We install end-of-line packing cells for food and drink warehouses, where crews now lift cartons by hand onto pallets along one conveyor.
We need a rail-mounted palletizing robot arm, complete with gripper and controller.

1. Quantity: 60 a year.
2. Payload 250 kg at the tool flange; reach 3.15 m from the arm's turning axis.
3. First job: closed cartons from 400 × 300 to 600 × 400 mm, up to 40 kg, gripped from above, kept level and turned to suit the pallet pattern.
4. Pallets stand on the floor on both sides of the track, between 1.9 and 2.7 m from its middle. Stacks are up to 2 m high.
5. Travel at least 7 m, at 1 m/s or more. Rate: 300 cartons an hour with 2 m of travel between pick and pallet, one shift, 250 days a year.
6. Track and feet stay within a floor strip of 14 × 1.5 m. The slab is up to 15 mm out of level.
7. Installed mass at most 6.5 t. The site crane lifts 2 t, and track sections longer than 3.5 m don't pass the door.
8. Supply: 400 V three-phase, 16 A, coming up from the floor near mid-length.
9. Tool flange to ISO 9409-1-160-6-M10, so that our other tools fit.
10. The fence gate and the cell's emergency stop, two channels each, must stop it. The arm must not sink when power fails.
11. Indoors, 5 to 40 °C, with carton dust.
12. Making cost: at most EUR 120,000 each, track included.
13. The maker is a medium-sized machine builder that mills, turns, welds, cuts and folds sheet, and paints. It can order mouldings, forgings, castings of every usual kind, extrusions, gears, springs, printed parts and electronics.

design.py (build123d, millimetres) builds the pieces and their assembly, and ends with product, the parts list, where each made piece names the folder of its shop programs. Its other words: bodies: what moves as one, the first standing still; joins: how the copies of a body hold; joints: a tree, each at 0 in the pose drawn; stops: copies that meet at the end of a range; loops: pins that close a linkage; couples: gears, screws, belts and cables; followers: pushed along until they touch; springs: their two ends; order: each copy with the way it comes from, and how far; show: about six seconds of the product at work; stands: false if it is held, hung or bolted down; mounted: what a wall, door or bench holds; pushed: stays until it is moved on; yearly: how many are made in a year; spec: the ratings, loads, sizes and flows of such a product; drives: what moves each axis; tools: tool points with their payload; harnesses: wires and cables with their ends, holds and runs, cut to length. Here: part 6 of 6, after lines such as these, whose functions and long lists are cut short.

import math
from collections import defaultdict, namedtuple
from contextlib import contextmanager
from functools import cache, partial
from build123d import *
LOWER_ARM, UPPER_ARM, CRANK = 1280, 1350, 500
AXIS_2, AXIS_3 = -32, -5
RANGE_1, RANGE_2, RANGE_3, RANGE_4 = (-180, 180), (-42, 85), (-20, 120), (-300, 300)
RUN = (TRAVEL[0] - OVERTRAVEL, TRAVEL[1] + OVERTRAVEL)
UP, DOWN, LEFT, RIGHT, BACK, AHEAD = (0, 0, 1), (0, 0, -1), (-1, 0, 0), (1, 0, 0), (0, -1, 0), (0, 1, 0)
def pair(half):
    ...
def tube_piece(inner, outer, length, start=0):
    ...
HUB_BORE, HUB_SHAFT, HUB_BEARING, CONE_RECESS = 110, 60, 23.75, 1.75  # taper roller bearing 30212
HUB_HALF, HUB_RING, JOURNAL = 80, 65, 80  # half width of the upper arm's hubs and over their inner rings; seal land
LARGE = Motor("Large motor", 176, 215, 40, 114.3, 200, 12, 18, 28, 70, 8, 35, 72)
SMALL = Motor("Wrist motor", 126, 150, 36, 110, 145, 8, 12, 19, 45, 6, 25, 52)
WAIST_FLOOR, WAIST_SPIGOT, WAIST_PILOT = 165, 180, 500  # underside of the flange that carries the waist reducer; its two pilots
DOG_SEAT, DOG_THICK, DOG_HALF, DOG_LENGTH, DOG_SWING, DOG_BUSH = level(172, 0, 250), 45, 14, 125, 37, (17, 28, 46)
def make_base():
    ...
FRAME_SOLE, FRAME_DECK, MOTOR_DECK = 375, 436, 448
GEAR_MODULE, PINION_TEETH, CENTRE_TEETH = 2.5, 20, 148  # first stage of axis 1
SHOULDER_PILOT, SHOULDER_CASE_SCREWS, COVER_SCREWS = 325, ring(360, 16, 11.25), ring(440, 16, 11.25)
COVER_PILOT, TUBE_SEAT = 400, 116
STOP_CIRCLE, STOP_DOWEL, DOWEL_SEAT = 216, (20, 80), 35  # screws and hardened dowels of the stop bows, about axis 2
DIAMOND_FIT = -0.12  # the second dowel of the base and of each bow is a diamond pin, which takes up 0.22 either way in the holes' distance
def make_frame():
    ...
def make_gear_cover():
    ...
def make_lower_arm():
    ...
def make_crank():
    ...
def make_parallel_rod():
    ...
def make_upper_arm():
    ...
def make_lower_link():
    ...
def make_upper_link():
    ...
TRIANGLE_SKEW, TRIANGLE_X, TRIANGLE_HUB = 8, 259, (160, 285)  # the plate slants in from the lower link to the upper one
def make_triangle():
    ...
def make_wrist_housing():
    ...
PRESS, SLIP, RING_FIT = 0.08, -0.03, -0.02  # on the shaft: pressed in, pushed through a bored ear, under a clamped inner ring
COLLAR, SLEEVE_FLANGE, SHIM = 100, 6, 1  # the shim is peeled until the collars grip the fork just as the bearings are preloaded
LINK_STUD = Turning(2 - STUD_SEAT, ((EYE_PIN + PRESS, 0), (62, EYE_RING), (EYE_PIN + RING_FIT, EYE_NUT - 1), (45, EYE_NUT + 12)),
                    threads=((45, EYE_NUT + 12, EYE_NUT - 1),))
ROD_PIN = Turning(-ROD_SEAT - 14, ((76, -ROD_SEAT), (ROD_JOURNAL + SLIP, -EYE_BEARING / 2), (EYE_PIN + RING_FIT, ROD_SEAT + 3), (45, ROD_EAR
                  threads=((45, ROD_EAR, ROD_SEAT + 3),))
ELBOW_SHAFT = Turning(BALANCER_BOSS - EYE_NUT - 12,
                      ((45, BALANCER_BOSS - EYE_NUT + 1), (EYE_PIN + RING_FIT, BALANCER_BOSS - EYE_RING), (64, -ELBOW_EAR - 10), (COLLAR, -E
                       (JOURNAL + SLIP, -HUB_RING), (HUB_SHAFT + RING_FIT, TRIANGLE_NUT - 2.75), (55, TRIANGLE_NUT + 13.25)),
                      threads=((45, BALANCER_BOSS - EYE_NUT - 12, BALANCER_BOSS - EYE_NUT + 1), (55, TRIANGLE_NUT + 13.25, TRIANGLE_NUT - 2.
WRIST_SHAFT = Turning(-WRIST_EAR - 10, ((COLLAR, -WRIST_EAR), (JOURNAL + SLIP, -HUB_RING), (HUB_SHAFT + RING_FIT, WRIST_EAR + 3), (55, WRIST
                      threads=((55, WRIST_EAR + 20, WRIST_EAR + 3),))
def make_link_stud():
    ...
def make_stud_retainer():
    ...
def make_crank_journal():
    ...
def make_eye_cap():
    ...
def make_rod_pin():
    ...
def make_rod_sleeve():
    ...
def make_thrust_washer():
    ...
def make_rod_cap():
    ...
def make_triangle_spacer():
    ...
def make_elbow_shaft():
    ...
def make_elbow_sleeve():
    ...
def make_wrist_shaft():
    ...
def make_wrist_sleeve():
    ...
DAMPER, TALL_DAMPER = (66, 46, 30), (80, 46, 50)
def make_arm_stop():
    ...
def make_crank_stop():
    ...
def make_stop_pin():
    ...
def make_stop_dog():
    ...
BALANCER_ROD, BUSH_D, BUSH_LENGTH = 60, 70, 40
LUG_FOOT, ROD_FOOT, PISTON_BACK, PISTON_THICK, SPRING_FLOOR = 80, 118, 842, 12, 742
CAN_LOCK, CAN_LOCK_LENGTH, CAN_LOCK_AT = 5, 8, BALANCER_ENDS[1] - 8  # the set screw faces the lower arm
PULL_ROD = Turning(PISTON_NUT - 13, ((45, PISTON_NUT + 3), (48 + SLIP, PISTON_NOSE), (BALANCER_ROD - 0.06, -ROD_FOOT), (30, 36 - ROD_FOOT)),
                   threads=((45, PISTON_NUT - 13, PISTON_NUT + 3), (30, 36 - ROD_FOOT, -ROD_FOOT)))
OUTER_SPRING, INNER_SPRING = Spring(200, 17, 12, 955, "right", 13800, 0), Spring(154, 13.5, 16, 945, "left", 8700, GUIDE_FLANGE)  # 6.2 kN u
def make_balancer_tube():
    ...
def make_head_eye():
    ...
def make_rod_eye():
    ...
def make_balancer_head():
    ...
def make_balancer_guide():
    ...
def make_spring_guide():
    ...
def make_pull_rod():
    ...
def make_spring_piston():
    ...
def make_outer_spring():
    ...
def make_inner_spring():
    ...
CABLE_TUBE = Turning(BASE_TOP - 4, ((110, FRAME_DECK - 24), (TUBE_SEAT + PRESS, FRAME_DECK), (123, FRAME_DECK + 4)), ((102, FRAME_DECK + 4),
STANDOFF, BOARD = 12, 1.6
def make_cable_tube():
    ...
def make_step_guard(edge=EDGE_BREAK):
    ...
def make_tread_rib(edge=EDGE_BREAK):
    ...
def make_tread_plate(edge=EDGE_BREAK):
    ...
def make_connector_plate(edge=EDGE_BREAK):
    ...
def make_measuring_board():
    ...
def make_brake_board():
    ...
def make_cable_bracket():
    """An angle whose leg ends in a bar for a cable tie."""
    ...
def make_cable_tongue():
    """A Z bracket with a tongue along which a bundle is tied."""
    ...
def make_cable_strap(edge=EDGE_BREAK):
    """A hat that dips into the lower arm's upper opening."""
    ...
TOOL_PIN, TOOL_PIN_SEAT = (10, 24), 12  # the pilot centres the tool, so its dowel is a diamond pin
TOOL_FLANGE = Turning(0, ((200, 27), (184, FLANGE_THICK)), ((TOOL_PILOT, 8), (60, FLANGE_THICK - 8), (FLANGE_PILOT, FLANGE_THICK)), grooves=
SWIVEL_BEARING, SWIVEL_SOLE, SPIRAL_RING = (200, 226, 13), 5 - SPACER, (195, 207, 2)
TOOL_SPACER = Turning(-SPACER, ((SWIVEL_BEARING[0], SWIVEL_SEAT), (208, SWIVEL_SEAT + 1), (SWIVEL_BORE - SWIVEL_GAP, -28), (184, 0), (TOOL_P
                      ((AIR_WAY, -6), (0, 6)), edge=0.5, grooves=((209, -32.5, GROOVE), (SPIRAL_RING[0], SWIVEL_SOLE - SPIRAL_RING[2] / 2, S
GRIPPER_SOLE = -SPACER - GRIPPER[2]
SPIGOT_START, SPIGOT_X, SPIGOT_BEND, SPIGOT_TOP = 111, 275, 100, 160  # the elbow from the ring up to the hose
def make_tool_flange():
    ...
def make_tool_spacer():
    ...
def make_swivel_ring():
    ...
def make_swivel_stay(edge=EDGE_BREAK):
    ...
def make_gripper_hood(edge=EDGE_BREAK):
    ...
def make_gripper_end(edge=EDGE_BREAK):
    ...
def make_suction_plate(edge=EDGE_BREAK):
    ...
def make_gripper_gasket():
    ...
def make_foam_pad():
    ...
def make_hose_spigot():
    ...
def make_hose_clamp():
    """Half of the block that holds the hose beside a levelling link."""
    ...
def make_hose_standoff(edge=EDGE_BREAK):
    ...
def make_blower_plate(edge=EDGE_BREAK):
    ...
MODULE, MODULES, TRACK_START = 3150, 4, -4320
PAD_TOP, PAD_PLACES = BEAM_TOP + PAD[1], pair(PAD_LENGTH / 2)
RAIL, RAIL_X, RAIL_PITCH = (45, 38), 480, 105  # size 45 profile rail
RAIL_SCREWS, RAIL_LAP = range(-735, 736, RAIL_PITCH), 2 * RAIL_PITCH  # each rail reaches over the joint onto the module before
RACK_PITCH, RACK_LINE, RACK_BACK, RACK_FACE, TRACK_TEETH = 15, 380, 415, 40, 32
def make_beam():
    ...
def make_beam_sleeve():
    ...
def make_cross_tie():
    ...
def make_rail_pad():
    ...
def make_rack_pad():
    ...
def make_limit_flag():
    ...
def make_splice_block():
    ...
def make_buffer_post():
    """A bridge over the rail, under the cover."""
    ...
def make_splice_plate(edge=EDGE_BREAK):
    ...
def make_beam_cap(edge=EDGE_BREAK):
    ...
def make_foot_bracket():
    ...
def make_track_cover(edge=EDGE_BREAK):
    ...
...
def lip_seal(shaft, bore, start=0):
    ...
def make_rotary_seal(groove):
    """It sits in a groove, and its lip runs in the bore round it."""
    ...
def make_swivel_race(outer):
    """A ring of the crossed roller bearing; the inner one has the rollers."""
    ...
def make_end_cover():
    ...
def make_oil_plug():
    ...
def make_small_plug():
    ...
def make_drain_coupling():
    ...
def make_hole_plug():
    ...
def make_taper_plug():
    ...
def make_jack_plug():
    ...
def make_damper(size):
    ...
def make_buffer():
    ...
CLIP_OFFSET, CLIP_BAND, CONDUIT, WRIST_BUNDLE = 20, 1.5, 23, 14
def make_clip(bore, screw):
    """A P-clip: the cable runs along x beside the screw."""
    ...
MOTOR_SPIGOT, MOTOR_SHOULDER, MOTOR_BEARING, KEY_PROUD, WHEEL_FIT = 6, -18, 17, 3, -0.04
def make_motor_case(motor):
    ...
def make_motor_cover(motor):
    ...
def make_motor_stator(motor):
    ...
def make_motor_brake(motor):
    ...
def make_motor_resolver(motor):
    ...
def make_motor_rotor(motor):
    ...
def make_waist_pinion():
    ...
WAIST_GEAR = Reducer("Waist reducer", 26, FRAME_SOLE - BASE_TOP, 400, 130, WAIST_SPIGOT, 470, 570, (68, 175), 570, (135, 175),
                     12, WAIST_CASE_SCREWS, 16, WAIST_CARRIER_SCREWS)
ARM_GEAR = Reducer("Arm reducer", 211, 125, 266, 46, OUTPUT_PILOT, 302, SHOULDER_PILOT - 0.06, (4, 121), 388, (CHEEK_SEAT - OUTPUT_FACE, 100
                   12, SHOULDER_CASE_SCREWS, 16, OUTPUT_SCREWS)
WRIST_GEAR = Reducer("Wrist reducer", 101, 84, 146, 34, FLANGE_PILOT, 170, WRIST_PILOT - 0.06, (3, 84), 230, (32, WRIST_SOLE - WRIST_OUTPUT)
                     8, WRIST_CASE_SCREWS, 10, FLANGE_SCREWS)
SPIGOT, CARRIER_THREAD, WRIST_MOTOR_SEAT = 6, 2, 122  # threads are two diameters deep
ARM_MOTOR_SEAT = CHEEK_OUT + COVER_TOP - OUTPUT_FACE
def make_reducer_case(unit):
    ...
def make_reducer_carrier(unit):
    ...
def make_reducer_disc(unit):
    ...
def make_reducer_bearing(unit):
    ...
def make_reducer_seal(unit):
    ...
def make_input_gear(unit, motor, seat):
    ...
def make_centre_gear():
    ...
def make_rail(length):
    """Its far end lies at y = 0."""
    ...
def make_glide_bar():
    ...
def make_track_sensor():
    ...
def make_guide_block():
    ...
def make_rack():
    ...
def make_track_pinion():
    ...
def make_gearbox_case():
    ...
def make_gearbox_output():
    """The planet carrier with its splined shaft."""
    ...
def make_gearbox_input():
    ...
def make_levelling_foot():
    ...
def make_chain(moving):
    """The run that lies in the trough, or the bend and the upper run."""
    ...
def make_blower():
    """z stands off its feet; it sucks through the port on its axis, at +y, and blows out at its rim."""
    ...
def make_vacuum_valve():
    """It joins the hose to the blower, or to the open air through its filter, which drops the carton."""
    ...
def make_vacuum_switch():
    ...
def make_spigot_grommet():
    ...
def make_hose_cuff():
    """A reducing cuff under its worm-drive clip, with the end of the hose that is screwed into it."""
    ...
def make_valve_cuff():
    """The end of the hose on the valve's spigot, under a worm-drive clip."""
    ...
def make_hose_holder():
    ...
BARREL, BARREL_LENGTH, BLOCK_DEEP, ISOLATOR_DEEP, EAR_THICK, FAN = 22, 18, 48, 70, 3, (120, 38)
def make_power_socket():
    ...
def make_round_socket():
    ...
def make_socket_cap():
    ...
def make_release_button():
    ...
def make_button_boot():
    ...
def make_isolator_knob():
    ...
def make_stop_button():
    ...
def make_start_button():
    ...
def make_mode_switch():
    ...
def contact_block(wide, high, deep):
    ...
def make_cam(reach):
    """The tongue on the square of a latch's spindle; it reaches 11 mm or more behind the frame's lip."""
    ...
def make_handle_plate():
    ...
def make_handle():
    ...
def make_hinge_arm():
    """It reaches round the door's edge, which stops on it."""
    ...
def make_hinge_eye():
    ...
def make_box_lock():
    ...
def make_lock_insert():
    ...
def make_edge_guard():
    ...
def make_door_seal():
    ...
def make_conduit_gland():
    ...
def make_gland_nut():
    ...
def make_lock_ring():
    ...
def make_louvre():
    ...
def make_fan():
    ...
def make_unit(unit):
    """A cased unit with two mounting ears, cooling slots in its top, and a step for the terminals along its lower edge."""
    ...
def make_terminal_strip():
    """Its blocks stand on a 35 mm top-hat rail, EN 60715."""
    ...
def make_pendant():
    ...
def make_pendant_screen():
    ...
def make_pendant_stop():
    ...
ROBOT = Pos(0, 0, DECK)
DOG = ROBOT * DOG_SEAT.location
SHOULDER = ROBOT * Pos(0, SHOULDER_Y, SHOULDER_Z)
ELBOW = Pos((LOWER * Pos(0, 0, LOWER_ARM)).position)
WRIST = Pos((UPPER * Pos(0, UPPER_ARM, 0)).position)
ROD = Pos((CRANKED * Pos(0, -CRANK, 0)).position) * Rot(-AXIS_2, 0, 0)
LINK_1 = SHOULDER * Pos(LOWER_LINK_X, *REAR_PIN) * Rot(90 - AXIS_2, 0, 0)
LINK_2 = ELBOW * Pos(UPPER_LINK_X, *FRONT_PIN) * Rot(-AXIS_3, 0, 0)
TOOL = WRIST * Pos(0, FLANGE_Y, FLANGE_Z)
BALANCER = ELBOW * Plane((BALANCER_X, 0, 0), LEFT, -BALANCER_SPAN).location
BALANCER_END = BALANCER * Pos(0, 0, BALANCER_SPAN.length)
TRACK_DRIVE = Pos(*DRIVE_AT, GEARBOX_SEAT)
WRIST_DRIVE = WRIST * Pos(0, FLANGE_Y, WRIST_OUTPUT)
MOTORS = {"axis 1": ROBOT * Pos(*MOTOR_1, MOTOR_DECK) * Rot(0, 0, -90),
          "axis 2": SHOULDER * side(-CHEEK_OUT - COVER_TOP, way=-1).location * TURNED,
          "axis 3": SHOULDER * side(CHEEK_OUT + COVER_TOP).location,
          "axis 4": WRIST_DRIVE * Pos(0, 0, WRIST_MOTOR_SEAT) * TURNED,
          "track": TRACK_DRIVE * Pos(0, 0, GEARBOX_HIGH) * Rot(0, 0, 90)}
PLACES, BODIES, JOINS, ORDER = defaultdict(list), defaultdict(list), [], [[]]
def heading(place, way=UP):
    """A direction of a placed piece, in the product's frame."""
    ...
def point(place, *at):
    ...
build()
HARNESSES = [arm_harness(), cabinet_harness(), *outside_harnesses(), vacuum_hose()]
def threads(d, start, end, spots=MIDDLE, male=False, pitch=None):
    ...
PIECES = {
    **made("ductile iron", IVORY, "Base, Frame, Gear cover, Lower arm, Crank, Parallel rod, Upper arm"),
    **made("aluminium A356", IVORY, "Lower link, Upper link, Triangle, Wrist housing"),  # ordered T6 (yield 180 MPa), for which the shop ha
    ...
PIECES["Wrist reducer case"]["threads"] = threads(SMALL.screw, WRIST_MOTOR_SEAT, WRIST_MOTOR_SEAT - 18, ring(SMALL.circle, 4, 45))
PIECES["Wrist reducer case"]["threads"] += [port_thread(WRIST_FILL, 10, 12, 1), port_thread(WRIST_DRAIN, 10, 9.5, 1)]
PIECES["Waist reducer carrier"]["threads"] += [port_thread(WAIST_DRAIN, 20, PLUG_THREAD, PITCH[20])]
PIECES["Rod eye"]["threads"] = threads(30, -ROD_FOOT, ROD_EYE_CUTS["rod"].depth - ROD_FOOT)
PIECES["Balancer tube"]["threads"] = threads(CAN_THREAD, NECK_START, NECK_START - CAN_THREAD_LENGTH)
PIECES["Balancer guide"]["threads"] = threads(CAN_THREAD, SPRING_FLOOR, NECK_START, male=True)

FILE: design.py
for name, shaft in (("Link stud", LINK_STUD), ("Rod pin", ROD_PIN), ("Elbow shaft", ELBOW_SHAFT), ("Wrist shaft", WRIST_SHAFT), ("Pull rod", PULL_ROD)):
    PIECES[name]["threads"] = [thread for cut in shaft.threads for thread in threads(*cut, male=True)]


def copies(name, piece):
    return [place * piece for place in PLACES[name]]


if __name__ == "__main__":
    assembly = Compound(children=[
        *copies("Base", make_base()),  # Base
        *copies("Frame", make_frame()),  # Frame
        *copies("Gear cover", make_gear_cover()),  # Gear cover
        *copies("Lower arm", make_lower_arm()),  # Lower arm
        *copies("Crank", make_crank()),  # Crank
        *copies("Parallel rod", make_parallel_rod()),  # Parallel rod
        *copies("Upper arm", make_upper_arm()),  # Upper arm
        *copies("Lower link", make_lower_link()),  # Lower link
        *copies("Upper link", make_upper_link()),  # Upper link
        *copies("Triangle", make_triangle()),  # Triangle
        *copies("Wrist housing", make_wrist_housing()),  # Wrist housing
        *copies("Head eye", make_head_eye()),  # Head eye
        *copies("Rod eye", make_rod_eye()),  # Rod eye
        *copies("Foot bracket", make_foot_bracket()),  # Foot bracket
        *copies("Link stud", make_link_stud()),  # Link stud
        *copies("Stud retainer", make_stud_retainer()),  # Stud retainer
        *copies("Stop pin", make_stop_pin()),  # Stop pin
        *copies("Stop dog", make_stop_dog()),  # Stop dog
        *copies("Arm stop", make_arm_stop()),  # Arm stop
        *copies("Crank stop", make_crank_stop()),  # Crank stop
        *copies("Rod pin", make_rod_pin()),  # Rod pin
        *copies("Elbow shaft", make_elbow_shaft()),  # Elbow shaft
        *copies("Wrist shaft", make_wrist_shaft()),  # Wrist shaft
        *copies("Crank journal", make_crank_journal()),  # Crank journal
        *copies("Waist pinion", make_waist_pinion()),  # Waist pinion
        *copies("Pull rod", make_pull_rod()),  # Pull rod
        *copies("Rod sleeve", make_rod_sleeve()),  # Rod sleeve
        *copies("Elbow sleeve", make_elbow_sleeve()),  # Elbow sleeve
        *copies("Triangle spacer", make_triangle_spacer()),  # Triangle spacer
        *copies("Wrist sleeve", make_wrist_sleeve()),  # Wrist sleeve
        *copies("Spring piston", make_spring_piston()),  # Spring piston
        *copies("Tool flange", make_tool_flange()),  # Tool flange
        *copies("Outer spring", make_outer_spring()),  # Outer spring
        *copies("Inner spring", make_inner_spring()),  # Inner spring
        *copies("Balancer tube", make_balancer_tube()),  # Balancer tube
        *copies("Balancer head", make_balancer_head()),  # Balancer head
        *copies("Balancer guide", make_balancer_guide()),  # Balancer guide
        *copies("Spring guide", make_spring_guide()),  # Spring guide
        *copies("Step guard", make_step_guard()),  # Step guard
        *copies("Tread rib", make_tread_rib()),  # Tread rib
        *copies("Tread plate", make_tread_plate()),  # Tread plate
        *copies("Hose standoff", make_hose_standoff()),  # Hose standoff
        *copies("Blower plate", make_blower_plate()),  # Blower plate
        *copies("Tow arm", make_tow_arm()),  # Tow arm
        *copies("Beam", make_beam()),  # Beam
        *copies("Beam sleeve", make_beam_sleeve()),  # Beam sleeve
        *copies("Limit flag", make_limit_flag()),  # Limit flag
        *copies("Cross tie", make_cross_tie()),  # Cross tie
        *copies("Rail pad", make_rail_pad()),  # Rail pad
        *copies("Rack pad", make_rack_pad()),  # Rack pad
        *copies("Splice block", make_splice_block()),  # Splice block
        *copies("Splice plate", make_splice_plate()),  # Splice plate
        *copies("Buffer post", make_buffer_post()),  # Buffer post
        *copies("Beam cap", make_beam_cap()),  # Beam cap
        *copies("Carriage plate", make_carriage_plate()),  # Carriage plate
        *copies("Jack block", make_jack_block()),  # Jack block
        *copies("Pedestal side", make_pedestal_side()),  # Pedestal side
        *copies("Pedestal end", make_pedestal_end()),  # Pedestal end
        *copies("Pedestal gusset", make_pedestal_gusset()),  # Pedestal gusset
        *copies("Deck", make_deck()),  # Deck
        *copies("Shelf arm", make_shelf_arm()),  # Shelf arm
        *copies("Shelf front", make_shelf_front()),  # Shelf front
        *copies("Shelf cap", make_shelf_cap()),  # Shelf cap
        *copies("Shelf bar", make_shelf_bar()),  # Shelf bar
        *copies("Cable tube", make_cable_tube()),  # Cable tube
        *copies("Plinth", make_plinth()),  # Plinth
        *copies("Pendant holder", make_pendant_holder()),  # Pendant holder
        *copies("Track cover", make_track_cover()),  # Track cover
        *copies("Connector plate", make_connector_plate()),  # Connector plate
        *copies("Cable strap", make_cable_strap()),  # Cable strap
        *copies("Trough", make_trough()),  # Trough
        *copies("Glide trough", make_glide_trough()),  # Glide trough
        *copies("Cable bracket", make_cable_bracket()),  # Cable bracket
        *copies("Cable tongue", make_cable_tongue()),  # Cable tongue
        *copies("Left wall", make_left_wall()),  # Left wall
        *copies("Right wall", make_right_wall()),  # Right wall
        *copies("Cabinet roof", make_cabinet_roof()),  # Cabinet roof
        *copies("Cabinet floor", make_cabinet_floor()),  # Cabinet floor
        *copies("Cabinet back", make_cabinet_back()),  # Cabinet back
        *copies("Cabinet door", make_cabinet_door()),  # Cabinet door
        *copies("Mounting plate", make_mounting_plate()),  # Mounting plate
        *copies("Socket panel", make_socket_panel()),  # Socket panel
        *copies("Box shell", make_box_shell()),  # Box shell
        *copies("Box top", make_box_top()),  # Box top
        *copies("Box bottom", make_box_bottom()),  # Box bottom
        *copies("Box door", make_box_door()),  # Box door
        *copies("Operator strip", make_operator_strip()),  # Operator strip
        *copies("Blanking plate", make_blanking_plate()),  # Blanking plate
        *copies("Lifting rail", make_lifting_rail()),  # Lifting rail
        *copies("Eye cap", make_eye_cap()),  # Eye cap
        *copies("Tool spacer", make_tool_spacer()),  # Tool spacer
        *copies("Swivel ring", make_swivel_ring()),  # Swivel ring
        *copies("Hose spigot", make_hose_spigot()),  # Hose spigot
        *copies("Swivel stay", make_swivel_stay()),  # Swivel stay
        *copies("Gripper hood", make_gripper_hood()),  # Gripper hood
        *copies("Gripper end", make_gripper_end()),  # Gripper end
        *copies("Suction plate", make_suction_plate()),  # Suction plate
        *copies("Thrust washer", make_thrust_washer()),  # Thrust washer
        *copies("Rod cap", make_rod_cap()),  # Rod cap
        *copies("Hose clamp", make_hose_clamp()),  # Hose clamp
        *copies("Foam pad", make_foam_pad()),  # Foam pad
        *copies("Gripper gasket", make_gripper_gasket()),  # Gripper gasket
        *copies("Measuring board", make_measuring_board()),  # Measuring board
        *copies("Brake board", make_brake_board()),  # Brake board
        *copies("Washer M24", tube_piece(25, 44, WASHER[24])),  # Washer M24
        *copies("Washer M8", tube_piece(8.4, 16, WASHER[8])),  # Washer M8
        *copies("Lock washer M6", tube_piece(6.4, 11, LOCK_WASHER)),  # Lock washer M6
        *copies("Washer M10", tube_piece(10.5, 20, WASHER[10])),  # Washer M10
        *copies("Washer M16", tube_piece(17, 50, WASHER[16])),  # Washer M16
        *copies("Shim", tube_piece(JOURNAL + 0.2, COLLAR, SHIM)),  # Shim
        *copies("Nut M6", make_nut(6)),  # Nut M6
        *copies("Nut M8", make_nut(8, insert=2.4)),  # Nut M8
        *copies("Nut M12", make_nut(12)),  # Nut M12
        *copies("Nut M24", make_nut(24)),  # Nut M24
        *copies("Weld nut M10", make_nut(10)),  # Weld nut M10
        *copies("Clinch nut M4", make_clinch_nut(4)),  # Clinch nut M4
        *copies("Clinch nut M5", make_clinch_nut(5)),  # Clinch nut M5
        *copies("Clinch nut M6", make_clinch_nut(6)),  # Clinch nut M6
        *copies("Earth stud", make_earth_stud()),  # Earth stud
        *copies("Standoff", tube_piece(3, 4.2, STANDOFF)),  # Standoff
        *copies("Guide pin", make_dowel(20, 50)),  # Guide pin
        *copies("Diamond pin", make_diamond_pin(20, 50, 26, DIAMOND_FIT)),  # Diamond pin
        *copies("Tool dowel", make_diamond_pin(*TOOL_PIN, TOOL_PIN_SEAT, SLIP)),  # Tool dowel
        *copies("Motor O-ring", make_o_ring(round(LARGE.pilot))),  # Motor O-ring
        *copies("Wrist O-ring", make_o_ring(SMALL.pilot)),  # Wrist O-ring
        *copies("Reducer O-ring", make_o_ring(SHOULDER_PILOT)),  # Reducer O-ring
        *copies("Cover O-ring", make_o_ring(COVER_PILOT)),  # Cover O-ring
        *copies("Waist O-ring", make_o_ring(WAIST_PILOT)),  # Waist O-ring
        *copies("Flange seal", make_rotary_seal(TOOL_FLANGE.grooves[0])),  # Flange seal
        *copies("Spacer seal", make_rotary_seal(TOOL_SPACER.grooves[0])),  # Spacer seal
        *copies("Swivel bearing inner ring", make_swivel_race(outer=False)),  # Swivel bearing inner ring
        *copies("Swivel bearing outer ring", make_swivel_race(outer=True)),  # Swivel bearing outer ring
        *copies("Spiral ring", tube_piece(*SPIRAL_RING)),  # Spiral ring
        *copies("Lock nut M45", make_lock_nut(45)),  # Lock nut M45
        *copies("Lock nut M55", make_lock_nut(55)),  # Lock nut M55
        *copies("Eye bearing inner ring", make_eye_inner_ring()),  # Eye bearing inner ring
        *copies("Eye bearing outer ring", make_eye_outer_ring()),  # Eye bearing outer ring
        *copies("Hub bearing inner ring", make_hub_inner_ring()),  # Hub bearing inner ring
        *copies("Hub bearing outer ring", make_hub_outer_ring()),  # Hub bearing outer ring
        *copies("Hub seal", lip_seal(JOURNAL, HUB_BORE)),  # Hub seal
        *copies("End cover", make_end_cover()),  # End cover
        *copies("Rod bush", tube_piece(BALANCER_ROD, BUSH_D, BUSH_LENGTH)),  # Rod bush
        *copies("Dog bush", tube_piece(*DOG_BUSH)),  # Dog bush
        *copies("Jack plug", make_jack_plug()),  # Jack plug
        *copies("Oil plug", make_oil_plug()),  # Oil plug
        *copies("Small oil plug", make_small_plug()),  # Small oil plug
        *copies("Drain coupling", make_drain_coupling()),  # Drain coupling
        *copies("Hole plug", make_hole_plug()),  # Hole plug
        *copies("Taper plug", make_taper_plug()),  # Taper plug
        *copies("Damper", make_damper(DAMPER)),  # Damper
        *copies("Tall damper", make_damper(TALL_DAMPER)),  # Tall damper
        *copies("Stop dowel", make_dowel(STOP_DOWEL[0] + DOWEL_FIT, STOP_DOWEL[1])),  # Stop dowel
        *copies("Stop diamond pin", make_diamond_pin(*STOP_DOWEL, DOWEL_SEAT, DIAMOND_FIT)),  # Stop diamond pin
        *copies("Buffer", make_buffer()),  # Buffer
        *copies("Conduit clip", make_clip(CONDUIT, 6)),  # Conduit clip
        *copies("Cable clip", make_clip(WRIST_BUNDLE, 6)),  # Cable clip
        *copies("Lead clip", make_clip(8, 5)),  # Lead clip
        *copies("Large motor case", make_motor_case(LARGE)),  # Large motor case
        *copies("Large motor stator", make_motor_stator(LARGE)),  # Large motor stator
        *copies("Large motor rotor", make_motor_rotor(LARGE)),  # Large motor rotor
        *copies("Large motor brake", make_motor_brake(LARGE)),  # Large motor brake
        *copies("Large motor resolver", make_motor_resolver(LARGE)),  # Large motor resolver
        *copies("Large motor cover", make_motor_cover(LARGE)),  # Large motor cover
        *copies("Large motor bearing", tube_piece(LARGE.journal, LARGE.bearing, MOTOR_BEARING)),  # Large motor bearing
        *copies("Wrist motor case", make_motor_case(SMALL)),  # Wrist motor case
        *copies("Wrist motor stator", make_motor_stator(SMALL)),  # Wrist motor stator
        *copies("Wrist motor rotor", make_motor_rotor(SMALL)),  # Wrist motor rotor
        *copies("Wrist motor brake", make_motor_brake(SMALL)),  # Wrist motor brake
        *copies("Wrist motor resolver", make_motor_resolver(SMALL)),  # Wrist motor resolver
        *copies("Wrist motor cover", make_motor_cover(SMALL)),  # Wrist motor cover
        *copies("Wrist motor bearing", tube_piece(SMALL.journal, SMALL.bearing, MOTOR_BEARING)),  # Wrist motor bearing
        *copies("Waist reducer case", make_reducer_case(WAIST_GEAR)),  # Waist reducer case
        *copies("Waist reducer carrier", make_reducer_carrier(WAIST_GEAR)),  # Waist reducer carrier
        *copies("Waist reducer disc", make_reducer_disc(WAIST_GEAR)),  # Waist reducer disc
        *copies("Waist reducer bearing", make_reducer_bearing(WAIST_GEAR)),  # Waist reducer bearing
        *copies("Waist reducer seal", make_reducer_seal(WAIST_GEAR)),  # Waist reducer seal
        *copies("Waist reducer centre gear", make_centre_gear()),  # Waist reducer centre gear
        *copies("Waist reducer tube seal", lip_seal(CABLE_TUBE.outside[0][0], WAIST_GEAR.hollow)),  # Waist reducer tube seal
        *copies("Arm reducer case", make_reducer_case(ARM_GEAR)),  # Arm reducer case
        *copies("Arm reducer carrier", make_reducer_carrier(ARM_GEAR)),  # Arm reducer carrier
        *copies("Arm reducer disc", make_reducer_disc(ARM_GEAR)),  # Arm reducer disc
        *copies("Arm reducer bearing", make_reducer_bearing(ARM_GEAR)),  # Arm reducer bearing
        *copies("Arm reducer seal", make_reducer_seal(ARM_GEAR)),  # Arm reducer seal
        *copies("Arm reducer input gear", make_input_gear(ARM_GEAR, LARGE, ARM_MOTOR_SEAT)),  # Arm reducer input gear
        *copies("Wrist reducer case", make_reducer_case(WRIST_GEAR)),  # Wrist reducer case
        *copies("Wrist reducer carrier", make_reducer_carrier(WRIST_GEAR)),  # Wrist reducer carrier
        *copies("Wrist reducer disc", make_reducer_disc(WRIST_GEAR)),  # Wrist reducer disc
        *copies("Wrist reducer bearing", make_reducer_bearing(WRIST_GEAR)),  # Wrist reducer bearing
        *copies("Wrist reducer seal", make_reducer_seal(WRIST_GEAR)),  # Wrist reducer seal
        *copies("Wrist reducer input gear", make_input_gear(WRIST_GEAR, SMALL, WRIST_MOTOR_SEAT)),  # Wrist reducer input gear
        *copies("Track gearbox case", make_gearbox_case()),  # Track gearbox case
        *copies("Track gearbox output", make_gearbox_output()),  # Track gearbox output
        *copies("Track gearbox input", make_gearbox_input()),  # Track gearbox input
        *copies("Rack", make_rack()),  # Rack
        *copies("Track pinion", make_track_pinion()),  # Track pinion
        *copies("Rail", make_rail(MODULE)),  # Rail
        *copies("Short rail", make_rail(MODULE - RAIL_LAP)),  # Short rail
        *copies("Glide bar", make_glide_bar()),  # Glide bar
        *copies("Home sensor", make_track_sensor()),  # Home sensor
        *copies("Limit sensor", make_track_sensor()),  # Limit sensor
        *copies("Sensor nut", make_nut(18)),  # Sensor nut
        *copies("Guide block", make_guide_block()),  # Guide block
        *copies("Levelling foot", make_levelling_foot()),  # Levelling foot
        *copies("Chain lower run", make_chain(moving=False)),  # Chain lower run
        *copies("Chain upper run", make_chain(moving=True)),  # Chain upper run
        *copies("Blower", make_blower()),  # Blower
        *copies("Vacuum valve", make_vacuum_valve()),  # Vacuum valve
        *copies("Vacuum switch", make_vacuum_switch()),  # Vacuum switch
        *copies("Spigot grommet", make_spigot_grommet()),  # Spigot grommet
        *copies("Hose cuff", make_hose_cuff()),  # Hose cuff
        *copies("Valve cuff", make_valve_cuff()),  # Valve cuff
        *copies("Edge guard", make_edge_guard()),  # Edge guard
        *copies("Door seal", make_door_seal()),  # Door seal
        *copies("Conduit gland", make_conduit_gland()),  # Conduit gland
        *copies("Gland nut", make_gland_nut()),  # Gland nut
        *copies("Hose holder", make_hose_holder()),  # Hose holder
        *copies("Power socket", make_power_socket()),  # Power socket
        *copies("Round socket", make_round_socket()),  # Round socket
        *copies("Socket cap", make_socket_cap()),  # Socket cap
        *copies("Release button", make_release_button()),  # Release button
        *copies("Button boot", make_button_boot()),  # Button boot
        *copies("Isolator knob", make_isolator_knob()),  # Isolator knob
        *copies("Isolator", contact_block(56, 60, ISOLATOR_DEEP)),  # Isolator
        *copies("Stop button", make_stop_button()),  # Stop button
        *copies("Stop collar", tube_piece(BARREL + 0.3, 60, 2)),  # Stop collar
        *copies("Start button", make_start_button()),  # Start button
        *copies("Mode switch", make_mode_switch()),  # Mode switch
        *copies("Contact block", contact_block(40, 30, BLOCK_DEEP)),  # Contact block
        *copies("Handle plate", make_handle_plate()),  # Handle plate
        *copies("Handle", make_handle()),  # Handle
        *copies("Cabinet cam", make_cam(72)),  # Cabinet cam
        *copies("Hinge arm", make_hinge_arm()),  # Hinge arm
        *copies("Hinge eye", make_hinge_eye()),  # Hinge eye
        *copies("Box lock", make_box_lock()),  # Box lock
        *copies("Lock insert", make_lock_insert()),  # Lock insert
        *copies("Box cam", make_cam(38)),  # Box cam
        *copies("Lock ring", make_lock_ring()),  # Lock ring
        *copies("Louvre", make_louvre()),  # Louvre
        *copies("Fan", make_fan()),  # Fan
        *copies("Drive unit", make_unit(DRIVE_UNIT)),  # Drive unit
        *copies("Computer", make_unit(COMPUTER)),  # Computer
        *copies("Power supply", make_unit(SUPPLY)),  # Power supply
        *copies("Fuse module", make_unit(FUSES)),  # Fuse module
        *copies("Terminal strip", make_terminal_strip()),  # Terminal strip
        *copies("Safety unit", make_unit(SAFETY_UNIT)),  # Safety unit
        *copies("Contactor", make_unit(CONTACTOR)),  # Contactor
        *copies("Blower starter", make_unit(STARTER)),  # Blower starter
        *copies("Pendant", make_pendant()),  # Pendant
        *copies("Pendant screen", make_pendant_screen()),  # Pendant screen
        *copies("Pendant stop", make_pendant_stop()),  # Pendant stop
        *copies("Button screw M3x8", make_button_screw(3, 8)),  # Button screw M3x8
        *copies("Button screw M5x10", make_button_screw(5, 10)),  # Button screw M5x10
        *copies("Button screw M5x16", make_button_screw(5, 16)),  # Button screw M5x16
        *copies("Button screw M6x10", make_button_screw(6, 10)),  # Button screw M6x10
        *copies("Button screw M10x20", make_button_screw(10, 20)),  # Button screw M10x20
        *copies("Flat screw M5x16", make_flat_screw(5, 16)),  # Flat screw M5x16
        *copies("Flat screw M12x35", make_flat_screw(12, 35)),  # Flat screw M12x35
        *copies("Flat screw M12x50", make_flat_screw(12, 50)),  # Flat screw M12x50
        *copies("Set screw M5x8", make_set_screw(CAN_LOCK, CAN_LOCK_LENGTH)),  # Set screw M5x8
        *copies("Hexagon screw M12x60", make_hexagon_screw(12, JACK_SCREW)),  # Hexagon screw M12x60
        *copies("Cap screw M4x10", make_cap_screw(4, 10)),  # Cap screw M4x10
        *copies("Cap screw M6x12", make_cap_screw(6, 12)),  # Cap screw M6x12
        *copies("Cap screw M6x16", make_cap_screw(6, 16)),  # Cap screw M6x16

        *copies("Cap screw M8x12", make_cap_screw(8, 12)),  # Cap screw M8x12
        *copies("Cap screw M8x16", make_cap_screw(8, 16)),  # Cap screw M8x16
        *copies("Cap screw M8x20", make_cap_screw(8, 20)),  # Cap screw M8x20
        *copies("Cap screw M8x25", make_cap_screw(8, 25)),  # Cap screw M8x25
        *copies("Cap screw M8x45", make_cap_screw(8, 45)),  # Cap screw M8x45
        *copies("Cap screw M8x110", make_cap_screw(8, 110)),  # Cap screw M8x110
        *copies("Cap screw M10x25", make_cap_screw(10, 25)),  # Cap screw M10x25
        *copies("Cap screw M10x35", make_cap_screw(10, 35)),  # Cap screw M10x35
        *copies("Cap screw M10x45", make_cap_screw(10, 45)),  # Cap screw M10x45
        *copies("Cap screw M10x50", make_cap_screw(10, 50)),  # Cap screw M10x50
        *copies("Cap screw M10x80", make_cap_screw(10, 80)),  # Cap screw M10x80
        *copies("Cap screw M12x35", make_cap_screw(12, 35)),  # Cap screw M12x35
        *copies("Cap screw M12x40", make_cap_screw(12, 40)),  # Cap screw M12x40
        *copies("Cap screw M12x45", make_cap_screw(12, 45)),  # Cap screw M12x45
        *copies("Cap screw M12x60", make_cap_screw(12, 60)),  # Cap screw M12x60
        *copies("Cap screw M16x35", make_cap_screw(16, 35)),  # Cap screw M16x35
        *copies("Cap screw M16x60", make_cap_screw(16, 60)),  # Cap screw M16x60
        *copies("Cap screw M16x80", make_cap_screw(16, 80)),  # Cap screw M16x80
        *copies("Cap screw M16x90", make_cap_screw(16, 90)),  # Cap screw M16x90
        *copies("Cap screw M16x150", make_cap_screw(16, 150)),  # Cap screw M16x150
        *copies("Cap screw M24x140", make_cap_screw(24, 140)),  # Cap screw M24x140
    ])


def hinge(name, on, moves, place, way=LEFT, **words):
    return {"name": name, "type": "hinge", "on": on, "moves": moves, "at": point(place), "axis": way, **words}


def from_pose(limits, pose):
    return [limit - pose for limit in limits]


def drive(joint, motor, number, rated, peak, speed):
    return {"joint": joint, "by": [f"{motor.name} stator-{number}", f"{motor.name} rotor-{number}"], "rated": rated, "peak": peak, "speed": speed, "brake": True}


def geared(follows, driven_by, ratio, *between, **words):
    return {"follows": follows, "drive": driven_by, "ratio": ratio, "between": between, **words}


product = {
    "name": "Four-axis palletizing robot on a floor track",
    "yearly": 60,
    "pieces": PIECES,
    "bodies": BODIES,
    # Screws at reducers, rails and rack are class 12.9. All threads of arm and carriage but the balancer guide's are set with locking compound,
    # and the reducers' output faces with liquid sealant; neither is listed as a join
    "joins": JOINS,
    # The controller also keeps the arms 20 to 160 degrees apart, and the gripper off the track and the cabinet; ranges here are each axis's own
    "joints": [
        {"name": "track", "type": "slide", "on": "track", "moves": "carriage", "at": [RAIL_X, 0, PAD_TOP + RAIL[1]], "axis": AHEAD, "range": RUN},
        hinge("axis 1", "carriage", "frame", ROBOT * Pos(0, 0, FRAME_SOLE - 50), UP, range=RANGE_1),
        hinge("stop dog", "carriage", "stop dog", DOG * Pos(0, 0, DOG_THICK / 2), UP, range=pair(DOG_SWING)),
        hinge("axis 2", "frame", "lower arm", SHOULDER, range=from_pose(RANGE_2, AXIS_2), after={"axis 3": 20 - AXIS_3}),
        hinge("axis 3", "frame", "crank", SHOULDER, range=from_pose(RANGE_3, AXIS_3), after={"axis 2": 50 - AXIS_2}),
        hinge("elbow", "lower arm", "upper arm", ELBOW),
        hinge("rod pin", "crank", "parallel rod", ROD),
        hinge("triangle hub", "lower arm", "triangle", ELBOW * Pos(TRIANGLE_HUB[0] + 55, 0, 0)),
        hinge("lower link pin", "frame", "lower link", LINK_1),
        hinge("wrist pivot", "upper arm", "wrist", WRIST),
        hinge("upper link pin", "triangle", "upper link", LINK_2),
        hinge("axis 4", "wrist", "flange", WRIST_DRIVE, UP, range=RANGE_4),
        hinge("balancer pin", "lower arm", "balancer housing", BALANCER),
        {"name": "balancer stroke", "type": "slide", "on": "balancer housing", "moves": "balancer rod", "at": point(BALANCER, 0, 0, SPRING_FLOOR), "axis": heading(BALANCER)},
        hinge("centre gear", "frame", "centre gear", ROBOT * Pos(0, 0, FRAME_SOLE), UP),
        hinge("track pinion", "carriage", "track pinion", TRACK_DRIVE, UP),
        *[hinge(f"{axis} rotor", on, f"{axis} rotor", MOTORS[axis], way)
          for axis, on, way in zip(MOTORS, ("frame", "frame", "frame", "wrist", "carriage"), (UP, LEFT, LEFT, UP, UP))],
        hinge("box door", "carriage", "box door", BOX_PIVOT * Pos(0, 0, BOX_HINGES[0]), UP, range=[0, DOOR_OPEN], after={"box latch": 90}, lifts_off=True, holds_by="hand"),
        # Stops inside both latches end them at a quarter turn
        hinge("box latch", "box door", "box latch", BOX_LOCK.location, LEFT, holds_by=["Box lock-1", "Lock insert-1"]),
        hinge("cabinet latch", "carriage", "cabinet latch", CABINET_LOCK.location, BACK, holds_by=["Handle plate-1", "Handle-1"])],
    "loops": [{"between": ["parallel rod", "upper arm"], "at": point(ROD, 0, 0, LOWER_ARM), "axis": LEFT},
              {"between": ["lower link", "triangle"], "at": point(LINK_1, 0, LOWER_ARM, 0), "axis": LEFT},
              {"between": ["upper link", "wrist"], "at": point(LINK_2, 0, UPPER_ARM, 0), "axis": LEFT},
              {"between": ["balancer rod", "frame"], "at": point(BALANCER_END), "axis": LEFT}],
    "couples": [geared("centre gear", "axis 1", WAIST_GEAR.ratio, "Waist reducer centre gear-1", "Waist reducer carrier-1", unit=True),
                geared("axis 1 rotor", "centre gear", -CENTRE_TEETH / PINION_TEETH, "Waist pinion-1", "Waist reducer centre gear-1"),
                geared("axis 2 rotor", "axis 2", ARM_GEAR.ratio, "Arm reducer input gear-1", "Arm reducer carrier-1", unit=True),
                geared("axis 3 rotor", "axis 3", ARM_GEAR.ratio, "Arm reducer input gear-2", "Arm reducer carrier-2", unit=True),
                geared("axis 4 rotor", "axis 4", WRIST_GEAR.ratio, "Wrist reducer input gear-1", "Wrist reducer carrier-1", unit=True),
                geared("track pinion", "track", 360 / RACK_PITCH / TRACK_TEETH, "Track pinion-1", "Rack-2"),
                geared("track rotor", "track pinion", 20, "Track gearbox input-1", "Track gearbox output-1", unit=True)],
    "followers": [{"joint": "stop dog", "between": ["Stop dog-1", "Stop pin-1"], "pushed": True}],
    "stops": [{"joint": "track", "at": end, "between": ["Carriage plate-1", buffer]} for end, buffer in zip(RUN, ("Buffer-1", "Buffer-3"))],
    "springs": [{"copy": f"{name} spring-1", "from": ["balancer rod", point(BALANCER_END, 0, 0, -PISTON_BACK)], "to": ["balancer housing", point(BALANCER, 0, 0, SPRING_FLOOR - spring.shim)]}
                for name, spring in (("Outer", OUTER_SPRING), ("Inner", INNER_SPRING))],
    # With 250 kg and the gripper, axis 2 holds 8.32 kN m less the balancer's share, which leaves 4.52 kN m at most, and axis 3 holds 4.6 kN m.
    # The parallelograms give each axis the load's weight on its own arm only; the rest of the moment goes into the frame.
    # Ratings are motor x ratio x 0.8 to 0.85, or the gearing's own where that is less.
    # Speeds are top speeds, reached for moments in the motors' intermittent range; the rated torque holds without end up to 1,500 rpm, 43 degrees a second.
    "drives": [drive("track", LARGE, 1, 5800, 14000, 1200), drive("axis 1", LARGE, 2, 4300, 10700, 95), drive("axis 2", LARGE, 3, 4900, 12250, 95),
               drive("axis 3", LARGE, 4, 4900, 12250, 95), drive("axis 4", SMALL, 1, 500, 1300, 240)],
    "tools": [{"on": "Tool flange-1", "at": point(TOOL), "payload_kg": 250}],
    "harnesses": HARNESSES,
    "order": ORDER[0],
    "show": [{"move": {"axis 1": -80, "axis 2": 45, "axis 3": 25}, "seconds": 1.3},
             {"move": {"axis 2": 72, "axis 3": 62}, "seconds": 0.8},
             {"move": {"axis 2": 40, "axis 3": 20}, "seconds": 0.8},
             {"move": {"track": 2400, "axis 1": 100, "axis 4": -90}, "seconds": 2.4},
             {"move": {"axis 2": 84, "axis 3": 78}, "seconds": 1},
             {"move": {"axis 2": 40, "axis 3": 20}, "seconds": 0.9},
             {"move": {"track": 0, "axis 1": 0, "axis 2": 0, "axis 3": 0, "axis 4": 0}, "seconds": 2.4}],
    "stands": False,
    "mounted": [f"Levelling foot-{k + 1}" for k in range(len(PLACES["Levelling foot"]))],
    # The arm's 1,650 kg, and an estimate for controller, carriage, gripper and 12.6 m of track.
    "spec": {"grams": 5700000, "volts": 400, "watts": 7000,
             "flows": [{"of": "air", "bar": -0.2, "in": point(TOOL, 0, 0, GRIPPER_SOLE + 10), "out": point(TOOL, SPIGOT_X, 0, SPIGOT_TOP - 5), "bore": 18}]}}
